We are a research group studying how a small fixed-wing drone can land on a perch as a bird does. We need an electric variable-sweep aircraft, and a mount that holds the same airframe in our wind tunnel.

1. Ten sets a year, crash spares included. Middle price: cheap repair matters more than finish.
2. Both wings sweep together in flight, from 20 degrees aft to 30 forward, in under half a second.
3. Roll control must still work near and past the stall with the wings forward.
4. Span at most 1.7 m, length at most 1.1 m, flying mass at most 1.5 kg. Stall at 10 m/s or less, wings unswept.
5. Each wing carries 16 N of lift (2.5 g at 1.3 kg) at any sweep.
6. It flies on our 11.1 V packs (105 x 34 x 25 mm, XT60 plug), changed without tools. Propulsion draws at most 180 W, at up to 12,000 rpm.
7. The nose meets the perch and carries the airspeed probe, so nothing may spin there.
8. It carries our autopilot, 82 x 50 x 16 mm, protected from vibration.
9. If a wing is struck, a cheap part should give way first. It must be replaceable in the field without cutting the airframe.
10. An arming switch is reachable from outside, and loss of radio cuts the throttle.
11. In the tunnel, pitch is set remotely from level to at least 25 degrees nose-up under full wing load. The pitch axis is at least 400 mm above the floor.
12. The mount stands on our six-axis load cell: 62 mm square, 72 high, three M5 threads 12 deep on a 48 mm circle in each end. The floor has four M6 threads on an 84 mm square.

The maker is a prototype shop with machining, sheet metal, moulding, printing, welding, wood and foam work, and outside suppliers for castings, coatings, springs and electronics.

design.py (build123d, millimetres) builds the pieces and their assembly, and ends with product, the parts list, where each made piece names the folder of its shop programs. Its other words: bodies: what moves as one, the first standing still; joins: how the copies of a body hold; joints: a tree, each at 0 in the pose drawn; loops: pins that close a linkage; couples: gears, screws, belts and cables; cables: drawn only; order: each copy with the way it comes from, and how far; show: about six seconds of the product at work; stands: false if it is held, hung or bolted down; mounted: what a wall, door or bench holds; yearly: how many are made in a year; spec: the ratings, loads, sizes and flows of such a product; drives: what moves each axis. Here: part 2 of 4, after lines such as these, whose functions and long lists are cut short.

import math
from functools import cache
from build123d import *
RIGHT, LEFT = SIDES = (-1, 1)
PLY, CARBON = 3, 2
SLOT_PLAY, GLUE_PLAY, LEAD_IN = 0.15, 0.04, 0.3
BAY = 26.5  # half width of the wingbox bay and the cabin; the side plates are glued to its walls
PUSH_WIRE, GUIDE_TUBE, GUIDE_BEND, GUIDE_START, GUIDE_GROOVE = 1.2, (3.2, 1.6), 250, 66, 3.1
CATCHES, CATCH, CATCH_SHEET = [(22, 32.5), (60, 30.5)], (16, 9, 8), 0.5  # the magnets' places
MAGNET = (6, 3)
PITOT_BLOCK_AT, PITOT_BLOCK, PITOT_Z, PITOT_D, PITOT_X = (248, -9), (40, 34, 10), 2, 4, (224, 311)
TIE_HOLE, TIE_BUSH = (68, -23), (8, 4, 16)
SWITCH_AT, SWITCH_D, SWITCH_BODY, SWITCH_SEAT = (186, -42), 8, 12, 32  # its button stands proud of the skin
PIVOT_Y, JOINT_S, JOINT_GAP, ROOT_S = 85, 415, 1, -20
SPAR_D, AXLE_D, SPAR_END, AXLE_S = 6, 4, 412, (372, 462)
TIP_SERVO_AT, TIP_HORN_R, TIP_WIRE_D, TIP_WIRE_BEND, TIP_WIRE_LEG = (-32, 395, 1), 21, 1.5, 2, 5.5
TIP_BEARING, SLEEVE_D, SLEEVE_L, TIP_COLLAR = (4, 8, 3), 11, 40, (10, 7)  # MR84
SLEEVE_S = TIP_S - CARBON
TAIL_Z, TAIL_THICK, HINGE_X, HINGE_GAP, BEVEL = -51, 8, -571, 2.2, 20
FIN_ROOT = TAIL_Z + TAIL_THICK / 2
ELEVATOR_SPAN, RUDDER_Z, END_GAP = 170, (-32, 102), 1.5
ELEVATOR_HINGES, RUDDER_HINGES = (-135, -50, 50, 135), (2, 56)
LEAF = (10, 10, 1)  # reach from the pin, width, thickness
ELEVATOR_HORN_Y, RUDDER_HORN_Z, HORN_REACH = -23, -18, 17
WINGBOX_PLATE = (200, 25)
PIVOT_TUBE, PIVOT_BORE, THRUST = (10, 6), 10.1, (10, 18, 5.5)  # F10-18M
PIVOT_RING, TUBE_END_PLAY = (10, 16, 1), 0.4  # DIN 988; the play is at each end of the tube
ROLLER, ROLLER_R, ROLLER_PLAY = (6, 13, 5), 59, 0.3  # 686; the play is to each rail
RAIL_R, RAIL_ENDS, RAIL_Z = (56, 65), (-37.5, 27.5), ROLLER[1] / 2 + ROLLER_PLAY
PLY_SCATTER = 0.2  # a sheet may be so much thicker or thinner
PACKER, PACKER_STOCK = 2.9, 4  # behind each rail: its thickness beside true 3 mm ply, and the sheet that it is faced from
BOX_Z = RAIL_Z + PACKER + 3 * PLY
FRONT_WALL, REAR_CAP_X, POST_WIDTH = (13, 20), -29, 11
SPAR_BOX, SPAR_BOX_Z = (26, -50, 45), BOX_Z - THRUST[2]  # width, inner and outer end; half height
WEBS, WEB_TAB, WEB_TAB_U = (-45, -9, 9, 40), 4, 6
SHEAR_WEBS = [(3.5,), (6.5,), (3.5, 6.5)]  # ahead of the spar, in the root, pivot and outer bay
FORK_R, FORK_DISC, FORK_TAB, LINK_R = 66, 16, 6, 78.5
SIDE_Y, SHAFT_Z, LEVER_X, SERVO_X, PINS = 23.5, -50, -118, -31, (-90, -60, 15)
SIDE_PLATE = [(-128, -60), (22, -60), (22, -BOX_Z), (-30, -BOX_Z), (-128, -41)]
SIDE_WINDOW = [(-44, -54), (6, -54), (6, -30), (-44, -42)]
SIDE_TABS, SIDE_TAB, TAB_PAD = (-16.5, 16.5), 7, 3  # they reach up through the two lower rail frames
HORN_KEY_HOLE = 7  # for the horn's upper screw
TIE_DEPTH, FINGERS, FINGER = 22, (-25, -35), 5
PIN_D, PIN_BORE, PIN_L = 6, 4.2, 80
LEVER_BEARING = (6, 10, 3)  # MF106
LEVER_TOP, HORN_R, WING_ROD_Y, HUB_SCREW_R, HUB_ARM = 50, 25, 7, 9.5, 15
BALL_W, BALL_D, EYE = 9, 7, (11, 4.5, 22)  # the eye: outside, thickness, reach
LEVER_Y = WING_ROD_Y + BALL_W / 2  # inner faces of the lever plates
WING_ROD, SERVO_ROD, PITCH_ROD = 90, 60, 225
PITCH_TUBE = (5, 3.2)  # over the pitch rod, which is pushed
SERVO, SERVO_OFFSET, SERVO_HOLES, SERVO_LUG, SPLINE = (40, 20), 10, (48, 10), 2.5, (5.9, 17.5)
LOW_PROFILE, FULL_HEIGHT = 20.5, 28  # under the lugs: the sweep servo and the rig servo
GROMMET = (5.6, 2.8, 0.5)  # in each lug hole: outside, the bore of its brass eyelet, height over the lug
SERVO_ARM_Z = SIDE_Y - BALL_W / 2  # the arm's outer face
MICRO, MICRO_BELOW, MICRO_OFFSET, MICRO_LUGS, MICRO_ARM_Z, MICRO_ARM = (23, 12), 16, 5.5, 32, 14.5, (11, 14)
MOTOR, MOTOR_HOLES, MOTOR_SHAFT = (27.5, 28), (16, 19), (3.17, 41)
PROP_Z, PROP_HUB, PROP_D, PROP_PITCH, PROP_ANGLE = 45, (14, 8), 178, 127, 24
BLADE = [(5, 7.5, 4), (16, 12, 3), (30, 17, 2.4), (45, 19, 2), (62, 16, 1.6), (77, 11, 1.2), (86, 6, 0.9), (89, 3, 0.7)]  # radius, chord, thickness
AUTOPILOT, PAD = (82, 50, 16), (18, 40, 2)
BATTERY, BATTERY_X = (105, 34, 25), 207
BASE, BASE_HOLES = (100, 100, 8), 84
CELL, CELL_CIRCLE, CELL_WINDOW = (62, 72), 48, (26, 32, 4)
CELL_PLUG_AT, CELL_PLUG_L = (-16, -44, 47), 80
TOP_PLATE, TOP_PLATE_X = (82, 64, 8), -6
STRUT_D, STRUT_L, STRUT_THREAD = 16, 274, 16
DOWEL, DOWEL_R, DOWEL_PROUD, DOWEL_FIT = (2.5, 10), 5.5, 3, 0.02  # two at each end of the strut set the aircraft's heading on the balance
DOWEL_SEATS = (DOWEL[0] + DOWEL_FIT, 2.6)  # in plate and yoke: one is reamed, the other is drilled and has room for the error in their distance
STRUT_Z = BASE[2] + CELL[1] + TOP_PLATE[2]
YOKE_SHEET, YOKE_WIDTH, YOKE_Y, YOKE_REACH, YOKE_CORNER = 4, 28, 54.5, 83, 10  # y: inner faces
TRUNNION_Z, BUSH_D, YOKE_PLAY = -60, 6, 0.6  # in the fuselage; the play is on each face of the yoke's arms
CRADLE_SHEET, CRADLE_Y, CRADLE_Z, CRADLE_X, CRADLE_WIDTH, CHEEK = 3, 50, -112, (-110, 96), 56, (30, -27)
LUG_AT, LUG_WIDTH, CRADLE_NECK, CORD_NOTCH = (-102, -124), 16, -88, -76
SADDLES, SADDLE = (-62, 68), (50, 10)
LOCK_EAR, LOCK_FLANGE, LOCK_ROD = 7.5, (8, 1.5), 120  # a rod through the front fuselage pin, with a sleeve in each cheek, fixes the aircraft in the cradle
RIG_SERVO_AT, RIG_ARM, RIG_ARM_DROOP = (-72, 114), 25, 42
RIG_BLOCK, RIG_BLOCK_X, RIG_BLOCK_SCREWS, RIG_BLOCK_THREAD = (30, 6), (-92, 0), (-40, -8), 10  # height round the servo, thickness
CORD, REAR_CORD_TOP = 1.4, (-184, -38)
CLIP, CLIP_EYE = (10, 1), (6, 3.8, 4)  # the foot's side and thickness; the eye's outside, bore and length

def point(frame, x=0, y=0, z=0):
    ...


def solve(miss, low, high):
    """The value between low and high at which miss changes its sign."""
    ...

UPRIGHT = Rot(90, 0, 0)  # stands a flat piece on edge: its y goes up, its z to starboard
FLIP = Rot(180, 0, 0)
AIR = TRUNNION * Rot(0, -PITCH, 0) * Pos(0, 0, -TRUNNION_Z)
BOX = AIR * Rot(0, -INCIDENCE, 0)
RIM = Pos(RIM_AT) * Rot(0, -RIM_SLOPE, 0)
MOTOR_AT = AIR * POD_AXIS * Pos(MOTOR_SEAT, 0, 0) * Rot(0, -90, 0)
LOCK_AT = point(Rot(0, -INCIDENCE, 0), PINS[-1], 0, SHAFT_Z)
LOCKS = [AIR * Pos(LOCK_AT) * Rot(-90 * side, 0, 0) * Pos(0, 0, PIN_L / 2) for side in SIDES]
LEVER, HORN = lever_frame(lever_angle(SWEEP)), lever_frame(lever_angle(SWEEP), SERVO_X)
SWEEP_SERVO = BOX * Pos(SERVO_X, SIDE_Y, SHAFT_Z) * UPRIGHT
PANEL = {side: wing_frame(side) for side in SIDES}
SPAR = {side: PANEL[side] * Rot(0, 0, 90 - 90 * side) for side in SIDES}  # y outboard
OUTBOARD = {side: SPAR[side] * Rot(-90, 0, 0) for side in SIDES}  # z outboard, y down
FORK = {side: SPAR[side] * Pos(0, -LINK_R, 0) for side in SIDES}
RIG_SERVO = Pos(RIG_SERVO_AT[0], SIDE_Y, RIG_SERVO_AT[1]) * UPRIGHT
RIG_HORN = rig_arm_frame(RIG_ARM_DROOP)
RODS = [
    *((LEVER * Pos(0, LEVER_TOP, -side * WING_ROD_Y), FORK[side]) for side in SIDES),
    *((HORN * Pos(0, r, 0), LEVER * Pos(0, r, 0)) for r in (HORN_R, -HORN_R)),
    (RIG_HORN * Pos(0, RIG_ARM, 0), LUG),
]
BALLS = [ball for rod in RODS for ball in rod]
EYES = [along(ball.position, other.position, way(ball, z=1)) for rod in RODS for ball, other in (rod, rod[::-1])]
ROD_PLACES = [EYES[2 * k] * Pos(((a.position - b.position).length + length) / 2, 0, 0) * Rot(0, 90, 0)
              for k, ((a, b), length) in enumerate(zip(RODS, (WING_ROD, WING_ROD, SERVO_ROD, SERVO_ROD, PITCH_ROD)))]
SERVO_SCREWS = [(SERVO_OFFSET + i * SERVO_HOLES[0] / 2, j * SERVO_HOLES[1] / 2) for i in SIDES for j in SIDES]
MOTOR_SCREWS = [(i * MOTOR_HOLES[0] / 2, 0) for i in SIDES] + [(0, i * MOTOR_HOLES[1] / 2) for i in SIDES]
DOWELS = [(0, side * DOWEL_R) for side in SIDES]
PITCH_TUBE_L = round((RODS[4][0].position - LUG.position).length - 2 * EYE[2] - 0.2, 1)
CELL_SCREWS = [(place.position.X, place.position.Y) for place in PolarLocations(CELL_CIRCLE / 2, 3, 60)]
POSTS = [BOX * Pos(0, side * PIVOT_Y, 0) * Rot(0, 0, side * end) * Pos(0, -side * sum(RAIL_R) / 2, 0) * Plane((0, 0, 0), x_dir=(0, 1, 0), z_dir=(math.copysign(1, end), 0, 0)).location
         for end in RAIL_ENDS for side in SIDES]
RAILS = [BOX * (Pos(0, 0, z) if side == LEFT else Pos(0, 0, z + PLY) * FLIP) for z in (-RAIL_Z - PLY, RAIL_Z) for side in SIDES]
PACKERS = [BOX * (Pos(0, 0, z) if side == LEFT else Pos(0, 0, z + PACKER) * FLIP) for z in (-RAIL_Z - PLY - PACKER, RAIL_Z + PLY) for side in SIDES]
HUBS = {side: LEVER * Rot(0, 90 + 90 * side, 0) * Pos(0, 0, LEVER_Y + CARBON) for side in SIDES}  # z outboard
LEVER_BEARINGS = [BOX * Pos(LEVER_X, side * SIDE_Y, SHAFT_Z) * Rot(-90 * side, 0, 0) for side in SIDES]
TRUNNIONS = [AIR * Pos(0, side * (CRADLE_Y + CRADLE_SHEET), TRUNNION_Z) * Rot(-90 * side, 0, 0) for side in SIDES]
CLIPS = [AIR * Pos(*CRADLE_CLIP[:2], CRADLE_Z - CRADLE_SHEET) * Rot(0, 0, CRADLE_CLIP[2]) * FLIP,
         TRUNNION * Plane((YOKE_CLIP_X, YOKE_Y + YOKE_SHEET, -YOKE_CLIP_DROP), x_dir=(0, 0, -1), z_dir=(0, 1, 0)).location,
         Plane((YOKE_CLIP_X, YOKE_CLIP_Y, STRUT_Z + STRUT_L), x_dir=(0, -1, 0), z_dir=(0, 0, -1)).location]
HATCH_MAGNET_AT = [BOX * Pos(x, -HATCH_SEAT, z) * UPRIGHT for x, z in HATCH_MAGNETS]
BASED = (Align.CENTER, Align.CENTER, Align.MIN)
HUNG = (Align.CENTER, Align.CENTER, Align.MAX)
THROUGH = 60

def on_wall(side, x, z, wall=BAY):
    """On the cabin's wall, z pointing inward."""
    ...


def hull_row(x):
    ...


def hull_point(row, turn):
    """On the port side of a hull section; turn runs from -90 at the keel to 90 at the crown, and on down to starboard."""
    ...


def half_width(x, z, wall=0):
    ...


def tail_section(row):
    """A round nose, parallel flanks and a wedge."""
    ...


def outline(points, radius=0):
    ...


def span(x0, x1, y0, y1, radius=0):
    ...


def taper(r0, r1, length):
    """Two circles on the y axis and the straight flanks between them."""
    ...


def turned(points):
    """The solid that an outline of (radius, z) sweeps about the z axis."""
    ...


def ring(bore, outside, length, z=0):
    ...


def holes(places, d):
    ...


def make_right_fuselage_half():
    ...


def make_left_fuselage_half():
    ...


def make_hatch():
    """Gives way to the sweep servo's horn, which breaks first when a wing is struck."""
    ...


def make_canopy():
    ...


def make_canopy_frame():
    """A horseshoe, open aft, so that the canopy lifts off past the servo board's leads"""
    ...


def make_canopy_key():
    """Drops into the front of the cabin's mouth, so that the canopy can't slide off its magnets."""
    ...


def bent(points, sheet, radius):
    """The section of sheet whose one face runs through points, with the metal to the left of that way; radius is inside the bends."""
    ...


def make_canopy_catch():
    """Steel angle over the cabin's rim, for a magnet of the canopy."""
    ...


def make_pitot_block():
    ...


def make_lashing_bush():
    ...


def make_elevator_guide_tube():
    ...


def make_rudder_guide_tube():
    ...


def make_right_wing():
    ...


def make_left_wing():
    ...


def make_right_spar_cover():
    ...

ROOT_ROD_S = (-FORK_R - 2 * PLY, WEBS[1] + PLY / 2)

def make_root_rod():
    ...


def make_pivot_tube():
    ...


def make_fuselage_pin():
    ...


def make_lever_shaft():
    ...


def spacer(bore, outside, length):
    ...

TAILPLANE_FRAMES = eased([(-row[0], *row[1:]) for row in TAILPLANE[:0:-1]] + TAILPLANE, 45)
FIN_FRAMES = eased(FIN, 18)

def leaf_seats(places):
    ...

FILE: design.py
def fixed_surface(frames, first, last, hinges):
    with BuildPart() as surface:
        loft([tail_section(row) for row in frames])
        with BuildSketch():
            add(span(HINGE_X - 80, HINGE_X + HINGE_GAP / 2, first - END_GAP, last + END_GAP, 2.2))
        extrude(amount=THROUGH, both=True, mode=Mode.SUBTRACT)
        extrude(leaf_seats(hinges), amount=5, dir=(0, 0, -1), mode=Mode.SUBTRACT)
    return surface.part


def moving_surface(frames, first, last, hinges):
    front, land = HINGE_X - HINGE_GAP / 2, 2 * LEAF[2] - TAIL_THICK / 2
    with BuildPart() as surface:
        loft([tail_section(row) for row in frames])
        with BuildSketch(Plane.XZ.offset(-last)):
            add(outline([(front, -10), (front, land), (front - (10 - land) * math.tan(math.radians(BEVEL)), 10), (front - 80, 10), (front - 80, -10)]))
        extrude(amount=last - first, mode=Mode.INTERSECT)
        extrude(leaf_seats(hinges), amount=5, dir=(0, 0, -1), mode=Mode.SUBTRACT)
    return surface.part


def make_tailplane():
    return fixed_surface(TAILPLANE_FRAMES, -ELEVATOR_SPAN, ELEVATOR_SPAN, ELEVATOR_HINGES)


def make_elevator():
    return moving_surface(TAILPLANE_FRAMES, -ELEVATOR_SPAN, ELEVATOR_SPAN, ELEVATOR_HINGES)


def make_fin():
    return fixed_surface(FIN_FRAMES, FIN_ROOT - 10, RUDDER_Z[1], RUDDER_HINGES)


def make_rudder():
    return moving_surface(FIN_FRAMES, *RUDDER_Z, RUDDER_HINGES)


# ---------------------------------------------------------------- wingbox
def make_wingbox_plate():
    with BuildPart() as plate:
        with BuildSketch():
            RectangleRounded(*WINGBOX_PLATE[::-1], 4)
        extrude(amount=CARBON)
        with Locations(*[(0, side * PIVOT_Y, CARBON) for side in SIDES]):
            CounterSinkHole(PIVOT_TUBE[0] / 2, PIVOT_TUBE[0] / 2 + LEAD_IN, counter_sink_angle=90)
    return plate.part


def on_track(radius, angle, side=LEFT):
    """About a wing pivot; the angle is 0 straight inboard and grows forward."""
    return (radius * math.sin(math.radians(angle)), side * (PIVOT_Y - radius * math.cos(math.radians(angle))))


def track(side, over=0):
    """The curved band that a roller runs on; over lengthens it by so many degrees at each end."""
    first, last = RAIL_ENDS[0] - over, RAIL_ENDS[1] + over
    with BuildSketch(mode=Mode.PRIVATE) as band:
        with BuildLine():
            for radius in RAIL_R:
                ThreePointArc(*[on_track(radius, angle, side) for angle in (first, 0, last)])
            for angle in (first, last):
                Line(*[on_track(radius, angle, side) for radius in RAIL_R])
        make_face()
    return band.face()


def between_tracks(x0, x1):
    """A band across the box that ends within the two tracks."""
    with BuildSketch(mode=Mode.PRIVATE) as band:
        add(span(x0, x1, -PIVOT_Y / 2, PIVOT_Y / 2))
        holes([(0, side * PIVOT_Y) for side in SIDES], sum(RAIL_R))
    return band.face()


def rail_layer(thickness):
    with BuildPart() as rail:
        with BuildSketch():
            add(track(LEFT))
            for end in RAIL_ENDS:  # tabs for the posts
                with Locations(on_track(sum(RAIL_R) / 2, end)):
                    Rectangle(2 * PLY, PLY, rotation=end)
        extrude(amount=thickness)
    return rail.part


def make_rail():
    return rail_layer(PLY)


def make_rail_packer():
    """Faced to suit its rail and two frames as measured, so that the box is as high as its posts whatever the ply's thickness"""
    return rail_layer(PACKER)


def make_rail_frame():
    with BuildPart() as frame:
        with BuildSketch():
            add([track(RIGHT), track(LEFT), between_tracks(*FRONT_WALL)])
            with Locations(*[(x, side * (SIDE_Y + PLY / 2)) for x in SIDE_TABS for side in SIDES]):
                RectangleRounded(SIDE_TAB + 2 * TAB_PAD, PLY + 2 * TAB_PAD, TAB_PAD)
                Rectangle(SIDE_TAB + SLOT_PLAY, PLY + SLOT_PLAY, mode=Mode.SUBTRACT)
        extrude(amount=PLY)
    return frame.part


def cap(x0, x1):
    over, edge = math.degrees(PLY / RAIL_R[1]), math.copysign(WINGBOX_PLATE[1] / 2 + 0.1, x0)
    with BuildPart() as piece:
        with BuildSketch():
            add([track(RIGHT, over), track(LEFT, over), between_tracks(x0 * 0.5, x1)])
            add(span(edge, edge * 6, -THROUGH, THROUGH), mode=Mode.INTERSECT)
        extrude(amount=PLY)
    return piece.part


def make_front_cap():
    return cap(FRONT_WALL[0], FRONT_WALL[1])


def make_rear_cap():
    return cap(-WINGBOX_PLATE[1] / 2, REAR_CAP_X)


def make_post():
    """Ties the upper rails to the lower, and ends the roller's track. The rails seat on the land between its slots, which alone sets the roller's gap."""
    slot = PLY + PACKER + 2 * PLY_SCATTER + SLOT_PLAY
    with BuildPart() as post:
        with BuildSketch():
            Rectangle(POST_WIDTH, 2 * BOX_Z)
            with GridLocations(0, 2 * RAIL_Z + slot, 1, 2):
                Rectangle(PLY + SLOT_PLAY, slot, mode=Mode.SUBTRACT)
        extrude(amount=PLY)
    return post.part


FRONT_X = SIDE_PLATE[1][0]


def side_plate(side):
    with BuildPart() as plate:
        with BuildSketch() as sketch:
            add(outline(SIDE_PLATE))
            fillet(sketch.vertices().filter_by(lambda corner: corner.Y < -BOX_Z - 1), 2)
            with Locations((SERVO_X, SHAFT_Z)):
                if side == LEFT:
                    with Locations((SERVO_OFFSET, 0)):
                        RectangleRounded(SERVO[0] + 18, SERVO[1] + 12, 4)
                        Rectangle(SERVO[0] + 0.4, SERVO[1] + 0.4, mode=Mode.SUBTRACT)
                    holes(SERVO_SCREWS, 2.7)
            if side == RIGHT:
                add(outline(SIDE_WINDOW, 4), mode=Mode.SUBTRACT)
                screw = point(BOX.inverse() * HORN, y=HORN_R)
                holes([(screw.X, screw.Z)], HORN_KEY_HOLE)
            with Locations(*[(x, -BOX_Z) for x in SIDE_TABS]):
                Rectangle(SIDE_TAB, 4 * (PLY - PLY_SCATTER))  # short of the packer, also through thin frames
            with Locations((0, -BOX_Z)):
                Rectangle(WINGBOX_PLATE[1] + SLOT_PLAY, 2 * CARBON, mode=Mode.SUBTRACT)
            with Locations(*[(FRONT_X, z) for z in FINGERS]):
                Rectangle(2 * PLY, FINGER + SLOT_PLAY, mode=Mode.SUBTRACT)
            holes([(x, SHAFT_Z) for x in PINS], PIN_D)
        extrude(amount=PLY)
        with Locations(Pos(LEVER_X, SHAFT_Z, PLY) if side == LEFT else Pos(LEVER_X, SHAFT_Z, 0) * FLIP):
            CounterSinkHole(LEVER_BEARING[1] / 2, LEVER_BEARING[1] / 2 + LEAD_IN, counter_sink_angle=90)
    return plate.part


def make_right_side_plate():
    return side_plate(RIGHT)


def make_left_side_plate():
    return side_plate(LEFT)


def make_front_tie():
    with BuildPart() as tie:
        with BuildSketch():
            add(span(-SIDE_Y, SIDE_Y, -BOX_Z - TIE_DEPTH, -BOX_Z))
            with Locations(*[(0, z) for z in FINGERS]):
                Rectangle(2 * (SIDE_Y + PLY), FINGER)
        extrude(amount=PLY)
    return tie.part


def make_spar_box_plate():
    with BuildPart() as plate:
        with BuildSketch():
            add(span(-SPAR_BOX[0] / 2, SPAR_BOX[0] / 2, *SPAR_BOX[1:], 3.2))
            with Locations(*[(i * WEB_TAB_U, s) for s in (WEBS[0], WEBS[-1]) for i in SIDES]):
                Rectangle(WEB_TAB + SLOT_PLAY, PLY + SLOT_PLAY, mode=Mode.SUBTRACT)
            with Locations(*[(i * SPAR_BOX[0] / 2, s) for s in WEBS[1:-1] for i in SIDES]):
                Rectangle(2 * PLY + SLOT_PLAY, PLY + SLOT_PLAY, mode=Mode.SUBTRACT)
        extrude(amount=PLY)
        with Locations((0, 0, PLY)):
            CounterSinkHole(PIVOT_BORE / 2, PIVOT_BORE / 2 + LEAD_IN, counter_sink_angle=90)
    return plate.part


def web(tab_u, tab):
    with BuildPart() as piece:
        with BuildSketch():
            Rectangle(SPAR_BOX[0], 2 * (SPAR_BOX_Z - PLY))
            with GridLocations(2 * tab_u, 0, 2, 1):
                Rectangle(tab, 2 * SPAR_BOX_Z)
            holes([(0, 0)], SPAR_D + 0.1)
        extrude(amount=PLY)
    return piece.part


def make_end_web():
    return web(WEB_TAB_U, WEB_TAB)


def make_pivot_web():
    return web((SPAR_BOX[0] - PLY) / 2, PLY)


def shear_web(bay):
    """Ties the spar box's two plates together between two cross webs, so that they bend as one"""
    with BuildPart() as piece:
        with BuildSketch():
            Rectangle(WEBS[bay + 1] - WEBS[bay] - PLY - SLOT_PLAY, 2 * (SPAR_BOX_Z - PLY))
        extrude(amount=PLY)
    return piece.part


def make_root_shear_web():
    return shear_web(0)


def make_pivot_shear_web():
    return shear_web(1)


def make_shear_web():
    return shear_web(2)


def make_fork_disc():
    with BuildPart() as disc:
        with BuildSketch():
            Circle(FORK_DISC / 2)
            holes([(0, 0)], ROLLER[0])
            with GridLocations(0, BALL_W + FORK_DISC, 1, 2):
                Rectangle(FORK_TAB + SLOT_PLAY, FORK_DISC, mode=Mode.SUBTRACT)
        extrude(amount=PLY)
    return disc.part


def make_fork_cheek():
    shoulder = LINK_R - FORK_R - 2 * PLY
    with BuildPart() as cheek:
        with BuildSketch():
            Circle(5)
            add(span(-5, 5, 0, shoulder))
            add(span(-FORK_TAB / 2, FORK_TAB / 2, 0, shoulder + 2 * PLY))
            holes([(0, 0)], 3.2)
        extrude(amount=PLY)
    return cheek.part


def make_lever_plate():
    with BuildPart() as plate:
        with BuildSketch():
            add(taper(10.5, 5, LEVER_TOP))
            add(taper(10.5, 6, HORN_R), rotation=180)
            holes([(0, 0)], LEVER_BEARING[0])
            holes([(0, y) for y in (LEVER_TOP, HORN_R, -HORN_R)], 3.1)
            holes([(0, i * HUB_SCREW_R) for i in SIDES], 2.2)
        extrude(amount=CARBON)
    return plate.part


HUB_THICK, FLANGE = 2.5, (11.2, 0.6)


def make_lever_hub():
    """A cross that is bolted to a lever plate; its boss sets the lever between the bearings."""
    reach = SIDE_Y - FLANGE[1] - LEVER_Y - CARBON - 0.1
    with BuildPart() as hub:
        with BuildSketch():
            for angle in range(0, 360, 90):
                add(taper(5, 2.8, HUB_ARM - 2), rotation=angle)
            with PolarLocations(HUB_SCREW_R, 4):
                Circle(1.15, mode=Mode.SUBTRACT)
        extrude(amount=HUB_THICK)
        Cylinder(4.75, reach - 1, align=BASED)
        Cylinder(3.9, reach, align=BASED)
        Cylinder(LEVER_BEARING[0] / 2 + 0.05, reach, align=BASED, mode=Mode.SUBTRACT)
    return hub.part


LEVER_SPACER = (3.1, 5)


def make_lever_spacer():
    return spacer(*LEVER_SPACER, LEVER_Y - BALL_W / 2)


def make_middle_spacer():
    return spacer(*LEVER_SPACER, 2 * WING_ROD_Y - BALL_W)


# ---------------------------------------------------------------- tunnel mount
def make_base_plate():
    with BuildPart() as plate:
        with BuildSketch():
            RectangleRounded(*BASE[:2], 4)
            with GridLocations(BASE_HOLES, BASE_HOLES, 2, 2):
                Circle(3.3, mode=Mode.SUBTRACT)
        extrude(amount=BASE[2])
        with Locations(FLIP), Locations(*CELL_SCREWS):
            CounterSinkHole(2.75, 5.7, counter_sink_angle=90)
    return plate.part


def make_top_plate():
    with BuildPart() as plate:
        with BuildSketch():
            with Locations((TOP_PLATE_X, 0)):
                RectangleRounded(*TOP_PLATE[:2], 2)
        extrude(amount=TOP_PLATE[2])
        with Locations((0, 0, TOP_PLATE[2])), Locations(*CELL_SCREWS):
            CounterSinkHole(2.75, 5.7, counter_sink_angle=90)
        with Locations(FLIP):
            CounterSinkHole(3.3, 6.8, counter_sink_angle=90)
        with Locations(*[Pos(x, SIDE_Y + RIG_BLOCK[1] / 2, 0) * FLIP for x in RIG_BLOCK_SCREWS]):
            CounterSinkHole(1.7, 3.45, counter_sink_angle=90)
        for (x, y), d in zip(DOWELS, DOWEL_SEATS):
            with Locations((x, y, TOP_PLATE[2])):
                Hole(d / 2)
    return plate.part


def make_strut():
    with BuildPart() as strut:
        Cylinder(STRUT_D / 2, STRUT_L, align=BASED)
        chamfer(strut.edges().filter_by(GeomType.CIRCLE), 0.5)
        with Locations(FLIP, Pos(0, 0, STRUT_L)):
            Hole(3, STRUT_THREAD)
            Hole(2.5, STRUT_THREAD + 4)
            with Locations(*DOWELS):
                Hole((DOWEL[0] - DOWEL_FIT) / 2, DOWEL[1] - DOWEL_PROUD + 1)
    return strut.part


def make_yoke():
    outside = YOKE_Y + YOKE_SHEET
    with BuildPart() as yoke:
        with BuildSketch(Plane.YZ):
            add(bent([(-outside, YOKE_REACH + 12), (-outside, 0), (outside, 0), (outside, YOKE_REACH + 12)], YOKE_SHEET, YOKE_SHEET + 1))
        extrude(amount=YOKE_WIDTH / 2, both=True)
        fillet(yoke.edges().filter_by(Axis.Y).group_by(Axis.Z)[-1], YOKE_CORNER)
        Cylinder(3.3, 2 * YOKE_SHEET, mode=Mode.SUBTRACT)
        for place, d in zip(DOWELS, DOWEL_SEATS):
            with Locations(place):
                Cylinder(d / 2, 2 * YOKE_SHEET, mode=Mode.SUBTRACT)
        with Locations((0, 0, YOKE_REACH)):
            Cylinder(BUSH_D / 2, 3 * outside, rotation=(90, 0, 0), mode=Mode.SUBTRACT)
    return yoke.part


CRADLE_BEND, CRADLE_UNDER = 4, CRADLE_Z - CRADLE_SHEET
LUG_END = LUG_AT[1] - 7


def make_cradle():
    """A floor under the belly, two cheeks up to the trunnions with ears for the locking sleeves, and a lug for the pitch rod."""
    outside = CRADLE_Y + CRADLE_SHEET
    with BuildPart() as cradle:
        with BuildSketch(Plane.YZ):
            add(bent([(-outside, CHEEK[1]), (-outside, CRADLE_UNDER), (outside, CRADLE_UNDER), (outside, CHEEK[1])], CRADLE_SHEET, CRADLE_BEND))
        extrude(amount=CHEEK[0] / 2, both=True)
        fillet(cradle.edges().filter_by(Axis.Y).group_by(Axis.Z)[-1], 3)
        with Locations(*[(LOCK_AT.X, side * (outside - CRADLE_SHEET / 2), LOCK_AT.Z) for side in SIDES]):
            Cylinder(LOCK_EAR, CRADLE_SHEET, rotation=(90, 0, 0))
            Cylinder(PIN_D / 2 + 0.05, CRADLE_SHEET, rotation=(90, 0, 0), mode=Mode.SUBTRACT)
        with BuildSketch(Plane.XY.offset(CRADLE_UNDER)):
            add(span(CRADLE_NECK, CRADLE_X[1], -CRADLE_WIDTH / 2, CRADLE_WIDTH / 2, 3))
            add(span(CRADLE_X[0], CRADLE_NECK + 5, -24, -8))
            with Locations(*[(CORD_NOTCH - 1, side * CRADLE_WIDTH / 2) for side in SIDES]):
                RectangleRounded(13, 13, 2, mode=Mode.SUBTRACT)
        extrude(amount=CRADLE_SHEET)
        with BuildSketch(Plane.YZ.offset(LUG_AT[0])):
            add(bent([(-10, CRADLE_UNDER), (BALL_W / 2, CRADLE_UNDER), (BALL_W / 2, LUG_END)], CRADLE_SHEET, CRADLE_BEND))
        extrude(amount=LUG_WIDTH / 2, both=True)
        with Locations((LUG_AT[0], 0, LUG_AT[1])):
            Cylinder(1.6, THROUGH, rotation=(90, 0, 0), mode=Mode.SUBTRACT)
        with Locations((0, 0, TRUNNION_Z)):
            Cylinder(2.1, 3 * outside, rotation=(90, 0, 0), mode=Mode.SUBTRACT)
    return cradle.part


BUSH_FLANGE, BUSH_L = (12, YOKE_Y - CRADLE_Y - CRADLE_SHEET - YOKE_PLAY), YOKE_Y + YOKE_SHEET + YOKE_PLAY - CRADLE_Y - CRADLE_SHEET
BUSH = [(2.1, 0), (BUSH_FLANGE[0] / 2, 0), (BUSH_FLANGE[0] / 2, BUSH_FLANGE[1]), (BUSH_D / 2 - 0.03, BUSH_FLANGE[1]),
        (BUSH_D / 2 - 0.03, BUSH_L - 0.3), (BUSH_D / 2 - 0.33, BUSH_L), (2.1, BUSH_L)]


def make_trunnion_bush():
    with BuildPart() as bush:
        with BuildSketch(Plane.XZ):
            add(outline(BUSH))
        revolve(axis=Axis.Z)
    return bush.part


LOCK_L = CRADLE_Y + CRADLE_SHEET - PIN_L / 2 + 0.1  # under its flange
LOCK = [(PIN_BORE / 2, 0), (PIN_D / 2 - 0.33, 0), (PIN_D / 2 - 0.03, 0.3), (PIN_D / 2 - 0.03, LOCK_L), (LOCK_FLANGE[0] / 2, LOCK_L),
        (LOCK_FLANGE[0] / 2, LOCK_L + LOCK_FLANGE[1]), (PIN_BORE / 2, LOCK_L + LOCK_FLANGE[1])]


def make_locking_sleeve():
    """Passes the cradle's cheek and is drawn against the end of the fuselage pin"""
    with BuildPart() as sleeve:
        with BuildSketch(Plane.XZ):
            add(outline(LOCK))
        revolve(axis=Axis.Z)
    return sleeve.part


def make_pitch_tube():
    return spacer(*PITCH_TUBE[::-1], PITCH_TUBE_L)


def make_saddle():
    belly = [hull_point(hull_row(0), turn) for turn in range(-140, -39, 10)]
    with BuildPart() as saddle:
        with BuildSketch():
            with BuildLine():
                Spline(*[(p.Y, p.Z) for p in belly])
                Polyline((belly[0].Y, belly[0].Z), (belly[0].Y, CRADLE_Z), (belly[-1].Y, CRADLE_Z), (belly[-1].Y, belly[-1].Z))
            make_face()
            add(span(-SADDLE[0] / 2, SADDLE[0] / 2, CRADLE_Z - 1, 0), mode=Mode.INTERSECT)
        extrude(amount=SADDLE[1])
    return saddle.part


def make_servo_block():
    """Stands on the top plate and carries the rig servo out behind it."""
    (high, thick), foot = RIG_BLOCK, STRUT_Z - RIG_SERVO_AT[1]
    aft, front, heel = (x - RIG_SERVO_AT[0] for x in (*RIG_BLOCK_X, TOP_PLATE_X - TOP_PLATE[0] / 2))
    with BuildPart() as block:
        with BuildSketch():
            add(outline([(aft, -high / 2), (heel - 8, -high / 2), (heel, foot), (front, foot), (front, high / 2), (aft, high / 2)], 2))
            with Locations((SERVO_OFFSET, 0)):
                RectangleRounded(SERVO[0] + 1, SERVO[1] + 1, 1.6, mode=Mode.SUBTRACT)
            holes(SERVO_SCREWS, 2.5)
        extrude(amount=thick)
        with Locations(*[Pos(x - RIG_SERVO_AT[0], foot, thick / 2) * UPRIGHT for x in RIG_BLOCK_SCREWS]):
            Hole(1.5, RIG_BLOCK_THREAD)
            Hole(1.25, RIG_BLOCK_THREAD + 2)
    return block.part


def lashing(side_points):
    """A closed cord drawn tight round the points, given as (y, height) for one side."""
    inner = Wire.make_polygon([*side_points, *[(-y, h) for y, h in side_points[::-1] if y]], close=True)
    with BuildPart() as cord:
        with BuildSketch():
            add(Face(inner))
            offset(amount=CORD, kind=Kind.INTERSECTION)
            add(Face(inner), mode=Mode.SUBTRACT)
        extrude(amount=CORD / 2, both=True)
    return cord.part


def make_front_lashing():
    x, top = TIE_HOLE
    return lashing([(CRADLE_WIDTH / 2, CRADLE_UNDER), *[(half_width(x, z), z) for z in (-80, -72, -62, -50, -38, top - 2)], (BAY + TIE_BUSH[2], top - 1.8)])


REAR_CORD_RISE = math.atan2(REAR_CORD_TOP[1] - CRADLE_UNDER, CORD_NOTCH - REAR_CORD_TOP[0])
REAR_CORD = AIR * Pos(CORD_NOTCH, 0, CRADLE_UNDER) * Plane((0, 0, 0), x_dir=(0, 1, 0), z_dir=(math.sin(REAR_CORD_RISE), 0, math.cos(REAR_CORD_RISE))).location


def make_rear_lashing():
    width = lambda h: half_width(CORD_NOTCH - h * math.cos(REAR_CORD_RISE), CRADLE_UNDER + h * math.sin(REAR_CORD_RISE))
    top = solve(lambda h: width(h) - 8, 90, 150)
    under = -CORD / 2 / math.tan(REAR_CORD_RISE) - 0.05
    return lashing([(CRADLE_WIDTH / 2 - 6.5, under), *[(width(top - h), top - h) for h in (72, 60, 45, 30, 18, 9, 3, 0)], (3, top + 1)])


# ---------------------------------------------------------------- bought units
def servo_case(below):
    length, width = SERVO
    with BuildPart() as case:
        with BuildSketch(Plane.XY.offset(-below)):
            with Locations((SERVO_OFFSET, 0)):
                RectangleRounded(length, width, 2)
        extrude(amount=below + 12)
        for z in range(-16, -3, 3):  # cooling fins
            with BuildSketch(Plane.XY.offset(z)):
                with Locations((SERVO_OFFSET, 0)):
                    Rectangle(length + 2, width + 2)
                    RectangleRounded(length - 2, width - 2, 1, mode=Mode.SUBTRACT)
            extrude(amount=1.4, mode=Mode.SUBTRACT)
        with BuildSketch():
            with Locations((SERVO_OFFSET, 0)):
                RectangleRounded(SERVO_HOLES[0] + 6, width - 1, 2)
        extrude(amount=SERVO_LUG)
        with Locations(*SERVO_SCREWS):
            Cylinder(GROMMET[0] / 2, SERVO_LUG + GROMMET[2], align=BASED)
            Cylinder(GROMMET[1] / 2, SERVO_LUG + GROMMET[2], align=BASED, mode=Mode.SUBTRACT)
        Cylinder(6.5, 13.5, align=BASED)
        with Locations((0, 0, 6)):
            Cylinder(SPLINE[0] / 2 + 0.03, 10, align=BASED, mode=Mode.SUBTRACT)
    return case.part


def make_sweep_servo_case():
    return servo_case(LOW_PROFILE)


def make_rig_servo_case():
    return servo_case(FULL_HEIGHT)


def make_servo_output():
    """25-tooth spline, tapped M3."""
    with BuildPart() as shaft:
        with Locations((0, 0, SPLINE[1])):
            Cylinder(SPLINE[0] / 2, SPLINE[1] - 6.05, align=HUNG)
            Hole(1.5, 8)
    return shaft.part

def servo_arm(reaches):
    with BuildPart(mode=Mode.PRIVATE) as arm:
        with BuildSketch(Plane.XY.offset(SERVO_ARM_Z)):
            for reach in reaches:
                add(taper(6, 4.5, abs(reach)), rotation=0 if reach > 0 else 180)
            holes([(0, 0), *[(0, reach) for reach in reaches]], 3.1)
            holes([(0, reach * f) for reach in reaches for f in (0.5, 0.7)], 2)
        extrude(amount=-2.5)
        with Locations((0, 0, SERVO_ARM_Z - 2.5)):
            Cylinder(4.5, 2.5, align=HUNG)
        with Locations((0, 0, SPLINE[1])):
            Cylinder(SPLINE[0] / 2, 5, align=HUNG, mode=Mode.SUBTRACT)
    return arm.part


def make_sweep_horn():
    """Its two nuts are trapped in hexagon pockets, so that a key alone frees the rods."""
    with BuildPart() as horn:
        add(servo_arm((HORN_R, -HORN_R)))
        with BuildSketch(Plane.XY.offset(SERVO_ARM_Z - 2.5)):
            with GridLocations(0, 2 * HORN_R, 1, 2):
                Circle(4.2)
                RegularPolygon(2.74, 6, major_radius=False, mode=Mode.SUBTRACT)
        extrude(amount=-2.4)
    return horn.part


def make_rig_arm():
    return servo_arm((RIG_ARM,))


def make_micro_servo_case():
    with BuildPart() as case:
        with BuildSketch(Plane.XY.offset(-MICRO_BELOW)):
            with Locations((MICRO_OFFSET, 0)):
                RectangleRounded(*MICRO, 2)
        extrude(amount=MICRO_BELOW + 6.5)
        with BuildSketch():
            with Locations((MICRO_OFFSET, 0)):
                Rectangle(MICRO_LUGS, MICRO[1])
                with GridLocations(MICRO_LUGS - 4.4, 0, 2, 1):
                    Circle(1, mode=Mode.SUBTRACT)
        extrude(amount=2)
        with BuildSketch():
            Circle(MICRO[1] / 2 - 0.3)
            with Locations((6, 0)):
                Circle(2.8)
        extrude(amount=10.5)
        with Locations((0, 0, 4)):
            Cylinder(2.43, 10, align=BASED, mode=Mode.SUBTRACT)
    return case.part


def make_micro_servo_arm():
    with BuildPart() as arm:
        with BuildSketch(Plane.XY.offset(MICRO_ARM_Z)):
            add(taper(3.5, 2.2, MICRO_ARM[1]))
            for reach, wire in zip(MICRO_ARM, (PUSH_WIRE, TIP_WIRE_D)):
                holes([(0, reach)], wire + 0.1)
        extrude(amount=-1.8)
        with Locations((0, 0, MICRO_ARM_Z)):
            Cylinder(3.5, 3.8, align=HUNG)
            Cylinder(2.4, MICRO_ARM_Z - 4.05, align=HUNG)
    return arm.part


EYE_THREAD = (9, EYE[2])


def make_link_eye():
    outside, thick, reach = EYE
    with BuildPart() as eye:
        Cylinder(outside / 2, thick)
        Box(12, 6.2, thick, align=(Align.MIN, Align.CENTER, Align.CENTER))
        with Locations((reach, 0, 0)):
            Cylinder(3.25, reach - 10, rotation=(0, 90, 0), align=HUNG)
            Cylinder(1.5, reach - EYE_THREAD[0], rotation=(0, 90, 0), align=HUNG, mode=Mode.SUBTRACT)
        Sphere(BALL_D / 2 + 0.03, mode=Mode.SUBTRACT)
    return eye.part


def make_link_ball():
    with BuildPart() as ball:
        Sphere(BALL_D / 2)
        Cylinder(2.1, BALL_W)
        with Locations((0, 0, BALL_W / 2 - 0.3), (0, 0, 0.3 - BALL_W / 2)):
            Cylinder(2.6, 0.6)
        Cylinder(1.52, BALL_W, mode=Mode.SUBTRACT)
    return ball.part


def make_motor_stator():
    with BuildPart() as stator:
        add(turned([(MOTOR_SHAFT[0] / 2 + 0.02, 0), (MOTOR[0] / 2 - 1.5, 0), (MOTOR[0] / 2, 2), (MOTOR[0] / 2, 6), (11, 6), (11, MOTOR[1] - 4), (MOTOR_SHAFT[0] / 2 + 0.02, MOTOR[1] - 4)]))
        with Locations(FLIP), Locations(*MOTOR_SCREWS):
            Hole(1.5, 5)
    return stator.part


def make_motor_rotor():
    (d, length), shaft = MOTOR, MOTOR_SHAFT[0] / 2
    with BuildPart() as rotor:
        add(turned([(0, -1.2), (2.8, -1.2), (2.8, -0.1), (shaft, -0.1), (shaft, length - 3.9), (4, length - 3.9), (4, length - 3), (11.3, length - 3), (11.3, 6.5), (d / 2, 6.5),
                    (d / 2, length - 3), (d / 2 - 3, length), (shaft, length), (shaft, MOTOR_SHAFT[1]), (0, MOTOR_SHAFT[1])]))
        with Locations((0, 0, length)), PolarLocations(8, 5):
            Hole(2.2, 4)
    return rotor.part


STUD_END, COLLET_Z = PROP_Z + PROP_HUB[1] + 9, PROP_Z - 14


def make_collet():
    """Slit taper that the drive washer squeezes on the motor's shaft; M5 stud."""
    bore = MOTOR_SHAFT[0] / 2
    with BuildPart() as collet:
        add(turned([(bore, COLLET_Z), (4, COLLET_Z), (3, COLLET_Z + 7), (3, PROP_Z - 2), (2.5, PROP_Z - 2), (2.5, STUD_END), (0, STUD_END), (0, PROP_Z - 3), (bore, PROP_Z - 3)]))
        with Locations((0, 0, COLLET_Z)):
            Box(0.6, 10, 9, align=BASED, mode=Mode.SUBTRACT)
    return collet.part


def make_drive_washer():
    return turned([(4 - 3 / 7, COLLET_Z + 3), (5, COLLET_Z + 3), (5, PROP_Z - 3), (7, PROP_Z - 2), (7, PROP_Z), (3, PROP_Z), (3, COLLET_Z + 7)])


def make_spinner_nut():
    with BuildPart() as nut:
        with BuildSketch(Plane.XZ):
            with BuildLine():
                Polyline((0, 20), (0, 11), (2.5, 11), (2.5, 0), (7, 0), (7, 3))
                ThreePointArc((7, 3), (5.2, 12), (0, 20))
            make_face()
        revolve(axis=Axis.Z)
        with Locations((0, 0, 14)):
            Cylinder(1.2, 20, rotation=(90, 0, 0), mode=Mode.SUBTRACT)
    return nut.part


def blade_section(radius, chord, thick):
    twist = min(math.degrees(math.atan2(PROP_PITCH, 2 * math.pi * radius)), 30 + radius / 5)
    return Plane.YZ.offset(radius) * Rot(0, 0, -twist) * Face(Wire([Edge.make_ellipse(chord / 2, thick / 2)]))


def make_propeller():
    with BuildPart() as propeller:
        blade = loft([blade_section(*row) for row in BLADE])
        add(blade, rotation=(0, 0, 180))
        Cylinder(PROP_HUB[0] / 2, PROP_HUB[1])
        Cylinder(2.52, 2 * PROP_HUB[1], mode=Mode.SUBTRACT)
    return propeller.part


def hinge_leaf(knuckles, pin):
    reach, width, thick = LEAF
    with BuildPart() as leaf:
        with BuildSketch():
            add(span(HINGE_GAP / 2, reach, -width / 2, width / 2))
            fillet(vertices().group_by(Axis.X)[-1], 2)
            add([span(0, HINGE_GAP, y0, y1) for y0, y1 in knuckles])
        extrude(amount=thick / 2, both=True)
        for y0, y1 in knuckles:
            with Locations((0, (y0 + y1) / 2, 0)):
                Cylinder(1, y1 - y0, rotation=(90, 0, 0))
        Cylinder(0.4 if pin else 0.43, width, rotation=(90, 0, 0), mode=Mode.ADD if pin else Mode.SUBTRACT)
    return leaf.part


def make_fixed_leaf():
    return hinge_leaf([(-5, -2.1), (2.1, 5)], pin=True)


def make_moving_leaf():
    return hinge_leaf([(-2, 2)], pin=False)


def make_control_horn():
    with BuildPart() as horn:
        with BuildSketch():
            add(span(-14, -HINGE_GAP / 2 - 0.4, -5, 5, 1))
        extrude(amount=1)
        with BuildSketch(Plane.XZ):
            add(outline([(-13, 0.5), (-2.5, 0.5), (2.5, HORN_REACH - 4), (2.5, HORN_REACH + 2.5), (-2.5, HORN_REACH + 2.5)]))
            holes([(0, HORN_REACH)], 1.6)
        extrude(amount=0.75, both=True)
    return horn.part


CLEVIS_L = 20


def make_clevis():
    with BuildPart() as clevis:
        with BuildSketch():
            add(outline([(-2.5, -2.2), (12, -2.2), (CLEVIS_L, -1.5), (CLEVIS_L, 1.5), (12, 2.2), (-2.5, 2.2)]))
            add(span(-3, 9, -0.8, 0.8), mode=Mode.SUBTRACT)
        extrude(amount=2, both=True)
        Cylinder(0.78, 4, rotation=(90, 0, 0))
    return clevis.part


def make_pitot_tube():
    with BuildPart() as tube:
        Cylinder(PITOT_D / 2, PITOT_X[1] - PITOT_X[0], align=BASED)
        fillet(tube.edges().sort_by(Axis.Z)[-1], 1.2)
        Cylinder(0.6, PITOT_X[1] - PITOT_X[0], align=BASED, mode=Mode.SUBTRACT)
    return tube.part


def unit(length, width, height, radius=2):
    """A cased or shrink-wrapped unit, lying on z = 0."""
    with BuildPart() as case:
        with BuildSketch():
            RectangleRounded(length, width, radius)
        extrude(amount=height)
        chamfer(case.edges().group_by(Axis.Z)[-1], 0.8)
    return case.part


def make_autopilot():
    length, width, height = AUTOPILOT
    with BuildPart() as case:
        add(unit(length, width, height, 7))
        with Locations((-length / 2, 0, 3)):  # servo pins
            Box(12, 40, 9, align=BASED, mode=Mode.SUBTRACT)
        with Locations((8, 0, height)), GridLocations(11, 30, 5, 2):  # keyed sockets
            Box(4, 11, 4, align=HUNG, mode=Mode.SUBTRACT)
    return case.part


def make_battery():
    with BuildPart() as pack:
        Box(*BATTERY, align=BASED)
        fillet(pack.edges().filter_by(Axis.X), 3)
    return pack.part


def make_battery_tape():
    with BuildPart() as tape:
        Box(70, 25, 1.5, align=BASED)
    return tape.part


def make_battery_plug():
    """XT60, both halves."""
    with BuildPart() as plug:
        with BuildSketch(Plane.YZ):
            add(outline([(-8, 0), (8, 0), (8, 8), (-5.5, 8), (-8, 5.5)]))
        extrude(amount=12, both=True)
    return plug.part


def make_arming_switch():
    return turned([(0, -11), (2.8, -11), (2.8, -10), (SWITCH_D / 2, -10), (SWITCH_D / 2, 0), (SWITCH_BODY / 2, 0), (SWITCH_BODY / 2, 5), (0, 5)])


CLIP_Z = CLIP[1] + CLIP_EYE[1] / 2 + 0.5  # the middle of its eye


def make_lead_clip():
    (side, thick), (outside, bore, length) = CLIP, CLIP_EYE
    with BuildPart() as clip:
        with BuildSketch():
            RectangleRounded(side, side, 1)
        extrude(amount=thick)
        with BuildSketch(Plane.YZ):
            add(span(-outside / 2, outside / 2, 0, CLIP_Z))
            with Locations((0, CLIP_Z)):
                Circle(outside / 2)
                Circle(bore / 2, mode=Mode.SUBTRACT)
        extrude(amount=length / 2, both=True)
    return clip.part


def make_load_cell():
    side, height = CELL
    with BuildPart() as cell:
        with BuildSketch():
            RectangleRounded(side, side, 4)
        extrude(amount=height)
        with BuildSketch(Plane.XY.offset(14)):  # the sensing waist
            Rectangle(side + 2, side + 2)
            RectangleRounded(side - 5, side - 5, 9, mode=Mode.SUBTRACT)
        extrude(amount=height - 28, mode=Mode.SUBTRACT)
        for turn in range(0, 360, 90):  # recesses between its four columns
            with BuildSketch(Plane(Rot(0, 0, turn) * Pos(0, 2.5 + CELL_WINDOW[2] - side / 2, height / 2) * UPRIGHT)):
                RectangleRounded(*CELL_WINDOW[:2], 4)
            extrude(amount=side, mode=Mode.SUBTRACT)
        with Locations((CELL_PLUG_AT[0], 2.5 - side / 2, CELL_PLUG_AT[2])):  # socket box and bayonet plug
            Box(20, 23, 22, align=(Align.CENTER, Align.MAX, Align.CENTER))
        with Locations(Pos(CELL_PLUG_AT) * Rot(0, -90, 0)):
            add(turned([(0, 0), (8, 0), (8, 17), (12, 17), (12, 29), (9, 29), (9, 35), (11, 35), (11, 44), (8, 44), (8, 54), (5, CELL_PLUG_L), (0, CELL_PLUG_L)]))
        with Locations(FLIP, Pos(0, 0, height)), Locations(*CELL_SCREWS):
            Hole(2.5, 12)
    return cell.part


# ---------------------------------------------------------------- standard parts
def screw(d, length, head, socket):
    """head: its outline as (radius, z), from the shank outward; socket: across flats and depth."""
    with BuildPart() as part:
        add(turned([(0, -length), (0.38 * d, -length), (d / 2, 0.12 * d - length), *head, (0, head[-1][1])]))
        with BuildSketch(Plane.XY.offset(head[-1][1])):
            RegularPolygon(socket[0] / 2, 6, major_radius=False)
        extrude(amount=-socket[1], mode=Mode.SUBTRACT)
    return part.part


def make_cap_screw(d, length):
    head, key = {2: (3.8, 1.5), 2.5: (4.5, 2), 3: (5.5, 2.5), 6: (10, 5)}[d]
    return screw(d, length, [(d / 2, 0), (head / 2, 0), (head / 2, 0.9 * d), (0.45 * head, d)], (key, 0.55 * d))


def make_button_screw(d, length):
    head, high, key = {3: (5.7, 1.65, 2), 4: (7.6, 2.2, 2.5), 5: (9.5, 2.75, 3)}[d]
    return screw(d, length, [(d / 2, 0), (head / 2, 0), (head / 2, 0.15 * high), (0.45 * head, 0.4 * high), (0.2 * head, high)], (key, 0.6 * high))


def make_countersunk_screw(d, length):
    return screw(d, length, [(d / 2, -0.62 * d), (1.12 * d, 0)], ({3: 2, 5: 3, 6: 4}[d], 0.4 * d))


def make_set_screw(d, length):
    return screw(d, length, [(d / 2, 0)], (d / 2, 0.39 * d))


def make_nut(d):
    flats, high = {2: (4, 1.6), 2.5: (5, 2), 3: (5.5, 2.4), 4: (7, 3.2), 5: (8, 4.7)}[d]
    with BuildPart() as nut:
        with BuildSketch():
            RegularPolygon(flats / 2, 6, major_radius=False)
        extrude(amount=high)
        Cylinder(d / 2, 4 * high, mode=Mode.SUBTRACT)
    return nut.part


def make_lock_nut(d):
    foot, top, high = {5: (7.5, 6.4, 1.5)}[d]  # the crown round its nylon insert
    with BuildPart() as nut:
        add(make_nut(d))
        with Locations(nut.faces().sort_by(Axis.Z)[-1]):
            Cone(foot / 2, top / 2, high, align=BASED)
            Cylinder(d / 2, high, align=BASED, mode=Mode.SUBTRACT)
    return nut.part


def make_threaded_rod(length, d=3):
    return turned([(0, -length), (0.38 * d, -length), (d / 2, 0.12 * d - length), (d / 2, 0), (0, 0)])


def make_dowel():
    d, length = DOWEL
    return turned([(0, 0), (0.4 * d, 0), (d / 2, 0.1 * d), (d / 2, length - 0.1 * d), (0.4 * d, length), (0, length)])


def make_magnet():
    return turned([(0, 0), (MAGNET[0] / 2, 0), (MAGNET[0] / 2, MAGNET[1]), (0, MAGNET[1])])


def make_inner_ring(bore, outside, width, z=0):
    return ring(bore, bore + 0.32 * (outside - bore), width, z)


def make_outer_ring(bore, outside, width):
    return ring(bore + 0.32 * (outside - bore) + 0.2, outside, width)


def make_flanged_ring():
    bore, outside, width = LEVER_BEARING
    inside = (bore + 0.32 * (outside - bore) + 0.8) / 2
    return turned([(inside, -FLANGE[1]), (FLANGE[0] / 2, -FLANGE[1]), (FLANGE[0] / 2, 0), (outside / 2, 0), (outside / 2, width - FLANGE[1]), (inside, width - FLANGE[1])])


def make_thrust_race():
    """The race that lies on the spar box, with the ball cage."""
    bore, outside, high = THRUST
    return turned([(bore / 2 + 0.1, 0), (outside / 2, 0), (outside / 2, 1.5), (outside / 2 - 1.2, 1.5), (outside / 2 - 1.2, 2), (outside / 2 - 0.2, 2),
                   (outside / 2 - 0.2, high - 2), (outside / 2 - 1.2, high - 2), (outside / 2 - 1.2, high - 1.5), (bore / 2 + 0.1, high - 1.5)])


def make_thrust_washer():
    return ring(THRUST[0], THRUST[1], 1.5, THRUST[2] - 1.5)


WIDE_WASHER, PIVOT_WASHER = (4.3, 15, 1.5), (5.3, 15, 1.5)
PIVOT_TOP = BOX_Z + CARBON
WASHER_Z = PIVOT_TOP + PIVOT_RING[2]

if __name__ == "__main__":
    servo_output, micro_case, micro_arm = make_servo_output(), make_micro_servo_case(), make_micro_servo_arm()
    nut_m3, magnet = make_nut(3), make_magnet()

    def at(places, piece):
        return [place * piece for place in places]

    both = lambda frames, *inner: [frames[side] * place for side in SIDES for place in inner]
    pivots = {side: BOX * Pos(0, side * PIVOT_Y, 0) for side in SIDES}
    thrusts = both(SPAR, FLIP * Pos(0, 0, SPAR_BOX_Z), Pos(0, 0, SPAR_BOX_Z))
    tip_bearings = both(OUTBOARD, Pos(0, 0, SLEEVE_S), Pos(0, 0, SLEEVE_S + SLEEVE_L - TIP_BEARING[2]))
    rollers = both(OUTBOARD, Pos(0, 0, -ROLLER_R - ROLLER[2]))
    lever_bolts = [LEVER * Pos(0, y, 0) for y in (LEVER_TOP, HORN_R, -HORN_R)]
    hub_bolts = both(HUBS, *[Pos(0, i * HUB_SCREW_R, 0) for i in SIDES])
    arm_balls = [RODS[2][0], RODS[3][0], *RODS[4]]
    shear_webs = [[PANEL[side] * Pos(u, side * (WEBS[bay] + WEBS[bay + 1]) / 2, 0) * Plane.YZ.location for side in SIDES for u in places] for bay, places in enumerate(SHEAR_WEBS)]
    horns = [HORN * Pos(0, 0, -SIDE_Y), RIG_HORN * Pos(0, 0, -SIDE_Y)]
    rotor = MOTOR_AT * Rot(0, 0, PROP_ANGLE)
    assembly = Compound(children=[
        # tunnel mount
        make_base_plate(),  # Base plate-1
        Pos(0, 0, BASE[2]) * make_load_cell(),  # Load cell-1
        Pos(0, 0, STRUT_Z - TOP_PLATE[2]) * make_top_plate(),  # Top plate-1
        *at([end * Pos(*p) for end in (FLIP, Pos(0, 0, STRUT_Z)) for p in CELL_SCREWS], make_countersunk_screw(5, 16)),  # Cell screw
        Pos(0, 0, STRUT_Z) * make_strut(),  # Strut-1
        Pos(0, 0, STRUT_Z - TOP_PLATE[2]) * FLIP * make_countersunk_screw(6, 20),  # Strut screw, thread lock-1
        *at([Pos(*p, z) for z in (STRUT_Z - DOWEL_PROUD, STRUT_Z + STRUT_L + DOWEL_PROUD - DOWEL[1]) for p in DOWELS], make_dowel()),  # Strut dowel
        Pos(0, 0, STRUT_Z + STRUT_L) * make_yoke(),  # Yoke-1
        Pos(0, 0, STRUT_Z + STRUT_L + YOKE_SHEET) * make_cap_screw(6, 16),  # Yoke screw, thread lock-1
        RIG_SERVO * Pos(0, 0, -RIG_BLOCK[1]) * make_servo_block(),  # Servo block-1
        *at([Pos(x, SIDE_Y + RIG_BLOCK[1] / 2, STRUT_Z - TOP_PLATE[2]) * FLIP for x in RIG_BLOCK_SCREWS], make_countersunk_screw(3, 16)),  # Block screw
        AIR * make_cradle(),  # Cradle-1
        *at(TRUNNIONS, make_trunnion_bush()),  # Trunnion bush
        *at([place * Pos(0, 0, BUSH_L) for place in TRUNNIONS], spacer(*WIDE_WASHER)),  # Trunnion washer
        *at([place * Pos(0, 0, BUSH_L + WIDE_WASHER[2]) for place in TRUNNIONS], make_button_screw(4, 14)),  # Trunnion screw, thread lock
        *at([place * FLIP * Pos(0, 0, CRADLE_SHEET) for place in TRUNNIONS], make_nut(4)),  # Trunnion nut
        *at(LOCKS, make_locking_sleeve()),  # Locking sleeve
        LOCKS[0] * Pos(0, 0, (LOCK_ROD - PIN_L) / 2) * make_threaded_rod(LOCK_ROD, 4),  # Locking rod-1
        *at([lock * Pos(0, 0, LOCK_L + LOCK_FLANGE[1]) for lock in LOCKS], make_nut(4)),  # Locking nut
        *at([AIR * Pos(x - SADDLE[1] / 2, 0, 0) * Plane.YZ.location for x in SADDLES], make_saddle()),  # Saddle
        AIR * Pos(TIE_HOLE[0], 0, 0) * Plane.YZ.location * make_front_lashing(),  # Front lashing-1
        REAR_CORD * make_rear_lashing(),  # Rear lashing-1
        *at(CLIPS, make_lead_clip()),  # Lead clip
        horns[1] * make_rig_arm(),  # Rig arm-1
        ROD_PLACES[4] * make_threaded_rod(PITCH_ROD),  # Pitch rod-1
        ROD_PLACES[4] * Pos(0, 0, -(PITCH_ROD + PITCH_TUBE_L) / 2) * make_pitch_tube(),  # Pitch tube-1
        # fuselage
        AIR * make_right_fuselage_half(),  # Right fuselage half-1
        AIR * make_left_fuselage_half(),  # Left fuselage half-1
        AIR * make_elevator_guide_tube(),  # Elevator guide tube-1
        AIR * make_rudder_guide_tube(),  # Rudder guide tube-1
        *at([on_wall(side, *TIE_HOLE) * FLIP for side in SIDES], make_lashing_bush()),  # Lashing bush
        AIR * make_hatch(),  # Hatch-1
        AIR * RIM * make_canopy(),  # Canopy-1
        AIR * RIM * make_canopy_frame(),  # Canopy frame-1
        AIR * RIM * Pos(0, 0, -PLY) * make_canopy_key(),  # Canopy key-1
        *at([AIR * RIM * Pos(x, side * BAY, 0) * Rot(0, 0, 90 - 90 * side) for x, _ in CATCHES for side in SIDES], make_canopy_catch()),  # Canopy catch
        *at([AIR * RIM * Pos(x, side * y, 0) for x, y in CATCHES for side in SIDES], magnet),  # Canopy magnet
        *at([place * Pos(0, 0, z) for z in (-MAGNET[1], 0) for place in HATCH_MAGNET_AT], magnet),  # Hatch magnet
        AIR * Pos(PITOT_BLOCK_AT[0], PITOT_BLOCK[2] / 2, PITOT_BLOCK_AT[1]) * UPRIGHT * make_pitot_block(),  # Pitot block-1
        AIR * Pos(PITOT_X[0], 0, PITOT_Z) * Rot(0, 90, 0) * make_pitot_tube(),  # Pitot tube-1
        # central wingbox
        *at([BOX * Pos(0, 0, -PIVOT_TOP), BOX * Pos(0, 0, PIVOT_TOP) * FLIP], make_wingbox_plate()),  # Wingbox plate
        *at([BOX * Pos(0, 0, z) for z in (-BOX_Z, PLY - BOX_Z, BOX_Z - 2 * PLY, BOX_Z - PLY)], make_rail_frame()),  # Rail frame
        *at(RAILS, make_rail()),  # Rail
        *at(PACKERS, make_rail_packer()),  # Rail packer
        *at(POSTS, make_post()),  # Post
        BOX * Pos(0, 0, BOX_Z) * make_front_cap(),  # Front cap-1
        BOX * Pos(0, 0, BOX_Z) * make_rear_cap(),  # Rear cap-1
        BOX * Pos(0, -SIDE_Y, 0) * UPRIGHT * make_right_side_plate(),  # Right side plate-1
        BOX * Pos(0, SIDE_Y + PLY, 0) * UPRIGHT * make_left_side_plate(),  # Left side plate-1
        BOX * Pos(FRONT_X - PLY, 0, 0) * Plane.YZ.location * make_front_tie(),  # Front tie-1
        *at([BOX * Pos(x, PIN_L / 2, SHAFT_Z) * UPRIGHT for x in PINS], make_fuselage_pin()),  # Fuselage pin
        *at(both(pivots, Pos(0, 0, TUBE_END_PLAY - WASHER_Z)), make_pivot_tube()),  # Pivot tube
        *at(both(pivots, FLIP * Pos(0, 0, PIVOT_TOP), Pos(0, 0, PIVOT_TOP)), spacer(*PIVOT_RING)),  # Pivot ring
        *at(both(pivots, FLIP * Pos(0, 0, WASHER_Z), Pos(0, 0, WASHER_Z)), spacer(*PIVOT_WASHER)),  # Pivot washer
        *at(both(pivots, Pos(0, 0, WASHER_Z + PIVOT_WASHER[2])), make_button_screw(5, 55)),  # Pivot screw, thread lock
        *at(both(pivots, FLIP * Pos(0, 0, WASHER_Z + PIVOT_WASHER[2])), make_lock_nut(5)),  # Pivot nut
        *at(thrusts, make_thrust_race()),  # Thrust bearing race
        *at(thrusts, make_thrust_washer()),  # Thrust bearing washer
        # servos: sweep, then rig
        SWEEP_SERVO * make_sweep_servo_case(),  # Sweep servo case-1
        horns[0] * servo_output,  # Sweep servo output-1
        RIG_SERVO * make_rig_servo_case(),  # Rig servo case-1
        horns[1] * servo_output,  # Rig servo output-1
        *at([servo * Pos(*p, SERVO_LUG + GROMMET[2]) for servo in (SWEEP_SERVO, RIG_SERVO) for p in SERVO_SCREWS], make_cap_screw(2.5, 10)),  # Servo screw, thread lock
        *at([SWEEP_SERVO * Pos(*p, -PLY) * FLIP for p in SERVO_SCREWS], make_nut(2.5)),  # Servo nut
        horns[0] * make_sweep_horn(),  # Sweep horn-1
        *at([horn * Pos(0, 0, SERVO_ARM_Z) for horn in horns], make_button_screw(3, 6)),  # Horn screw, thread lock
        # lever and rods
        *at([LEVER * Pos(0, 0, z) for z in (LEVER_Y, -LEVER_Y - CARBON)], make_lever_plate()),  # Lever plate
        *at(HUBS.values(), make_lever_hub()),  # Lever hub
        *at([bolt * Pos(0, 0, -CARBON) * FLIP for bolt in hub_bolts], make_cap_screw(2, 8)),  # Hub screw, thread lock
        *at([bolt * Pos(0, 0, HUB_THICK) for bolt in hub_bolts], make_nut(2)),  # Hub nut
        LEVER * Pos(0, 0, -SIDE_Y - PLY) * make_lever_shaft(),  # Lever shaft-1
        *at(LEVER_BEARINGS, make_inner_ring(*LEVER_BEARING, -FLANGE[1])),  # Lever bearing inner ring
        *at(LEVER_BEARINGS, make_flanged_ring()),  # Lever bearing outer ring
        lever_bolts[0] * Pos(0, 0, BALL_W / 2 - WING_ROD_Y) * make_middle_spacer(),  # Middle spacer-1
        *at([bolt * Pos(0, 0, z) for bolt in lever_bolts[1:] for z in (BALL_W / 2, -LEVER_Y)], make_lever_spacer()),  # Lever spacer
        *at([bolt * Pos(0, 0, LEVER_Y + CARBON) for bolt in lever_bolts], make_button_screw(3, 30)),  # Lever screw, thread lock
        *at([bolt * FLIP * Pos(0, 0, LEVER_Y + CARBON) for bolt in lever_bolts], nut_m3),  # Lever nut
        *at(BALLS, make_link_ball()),  # Link ball
        *at(EYES, make_link_eye()),  # Link eye
        *at(ROD_PLACES[:2], make_threaded_rod(WING_ROD)),  # Wing rod
        *at(ROD_PLACES[2:4], make_threaded_rod(SERVO_ROD)),  # Servo rod
        *at([ball * Pos(0, 0, BALL_W / 2) for ball in arm_balls], make_cap_screw(3, 16)),  # Ball screw, thread lock
        *at([ball * FLIP * Pos(0, 0, BALL_W / 2 + t) for ball, t in zip(arm_balls, (2.5, 2.5, 2.5, CRADLE_SHEET))], nut_m3),  # Ball nut
        # spar boxes
        *at(both(SPAR, Pos(0, 0, -SPAR_BOX_Z), Pos(0, 0, SPAR_BOX_Z - PLY)), make_spar_box_plate()),  # Spar box plate
        *at(both(OUTBOARD, *[Pos(0, 0, s - PLY / 2) for s in (WEBS[0], WEBS[-1])]), make_end_web()),  # End web
        *at(both(OUTBOARD, *[Pos(0, 0, s - PLY / 2) for s in WEBS[1:-1]]), make_pivot_web()),  # Pivot web
        *at(shear_webs[0], make_root_shear_web()),  # Root shear web
        *at(shear_webs[1], make_pivot_shear_web()),  # Pivot shear web
        *at(shear_webs[2], make_shear_web()),  # Shear web
        *at(both(OUTBOARD, Pos(0, 0, ROOT_ROD_S[0])), make_root_rod()),  # Root rod
        *at(rollers, make_inner_ring(*ROLLER)),  # Roller inner ring
        *at(rollers, make_outer_ring(*ROLLER)),  # Roller outer ring
        *at(both(OUTBOARD, Pos(0, 0, -FORK_R - PLY), Pos(0, 0, -FORK_R - 2 * PLY)), make_fork_disc()),  # Fork disc
        *at(both(FORK, Pos(0, 0, -BALL_W / 2 - PLY), Pos(0, 0, BALL_W / 2)), make_fork_cheek()),  # Fork cheek
        *at(both(FORK, Pos(0, 0, BALL_W / 2 + PLY)), make_cap_screw(3, 18)),  # Fork screw, thread lock
        *at(both(FORK, FLIP * Pos(0, 0, BALL_W / 2 + PLY)), nut_m3),  # Fork nut
        # wings and tips
        PANEL[RIGHT] * make_right_wing(),  # Right wing-1
        PANEL[LEFT] * make_left_wing(),  # Left wing-1
        PANEL[RIGHT] * make_right_spar_cover(),  # Right spar cover-1
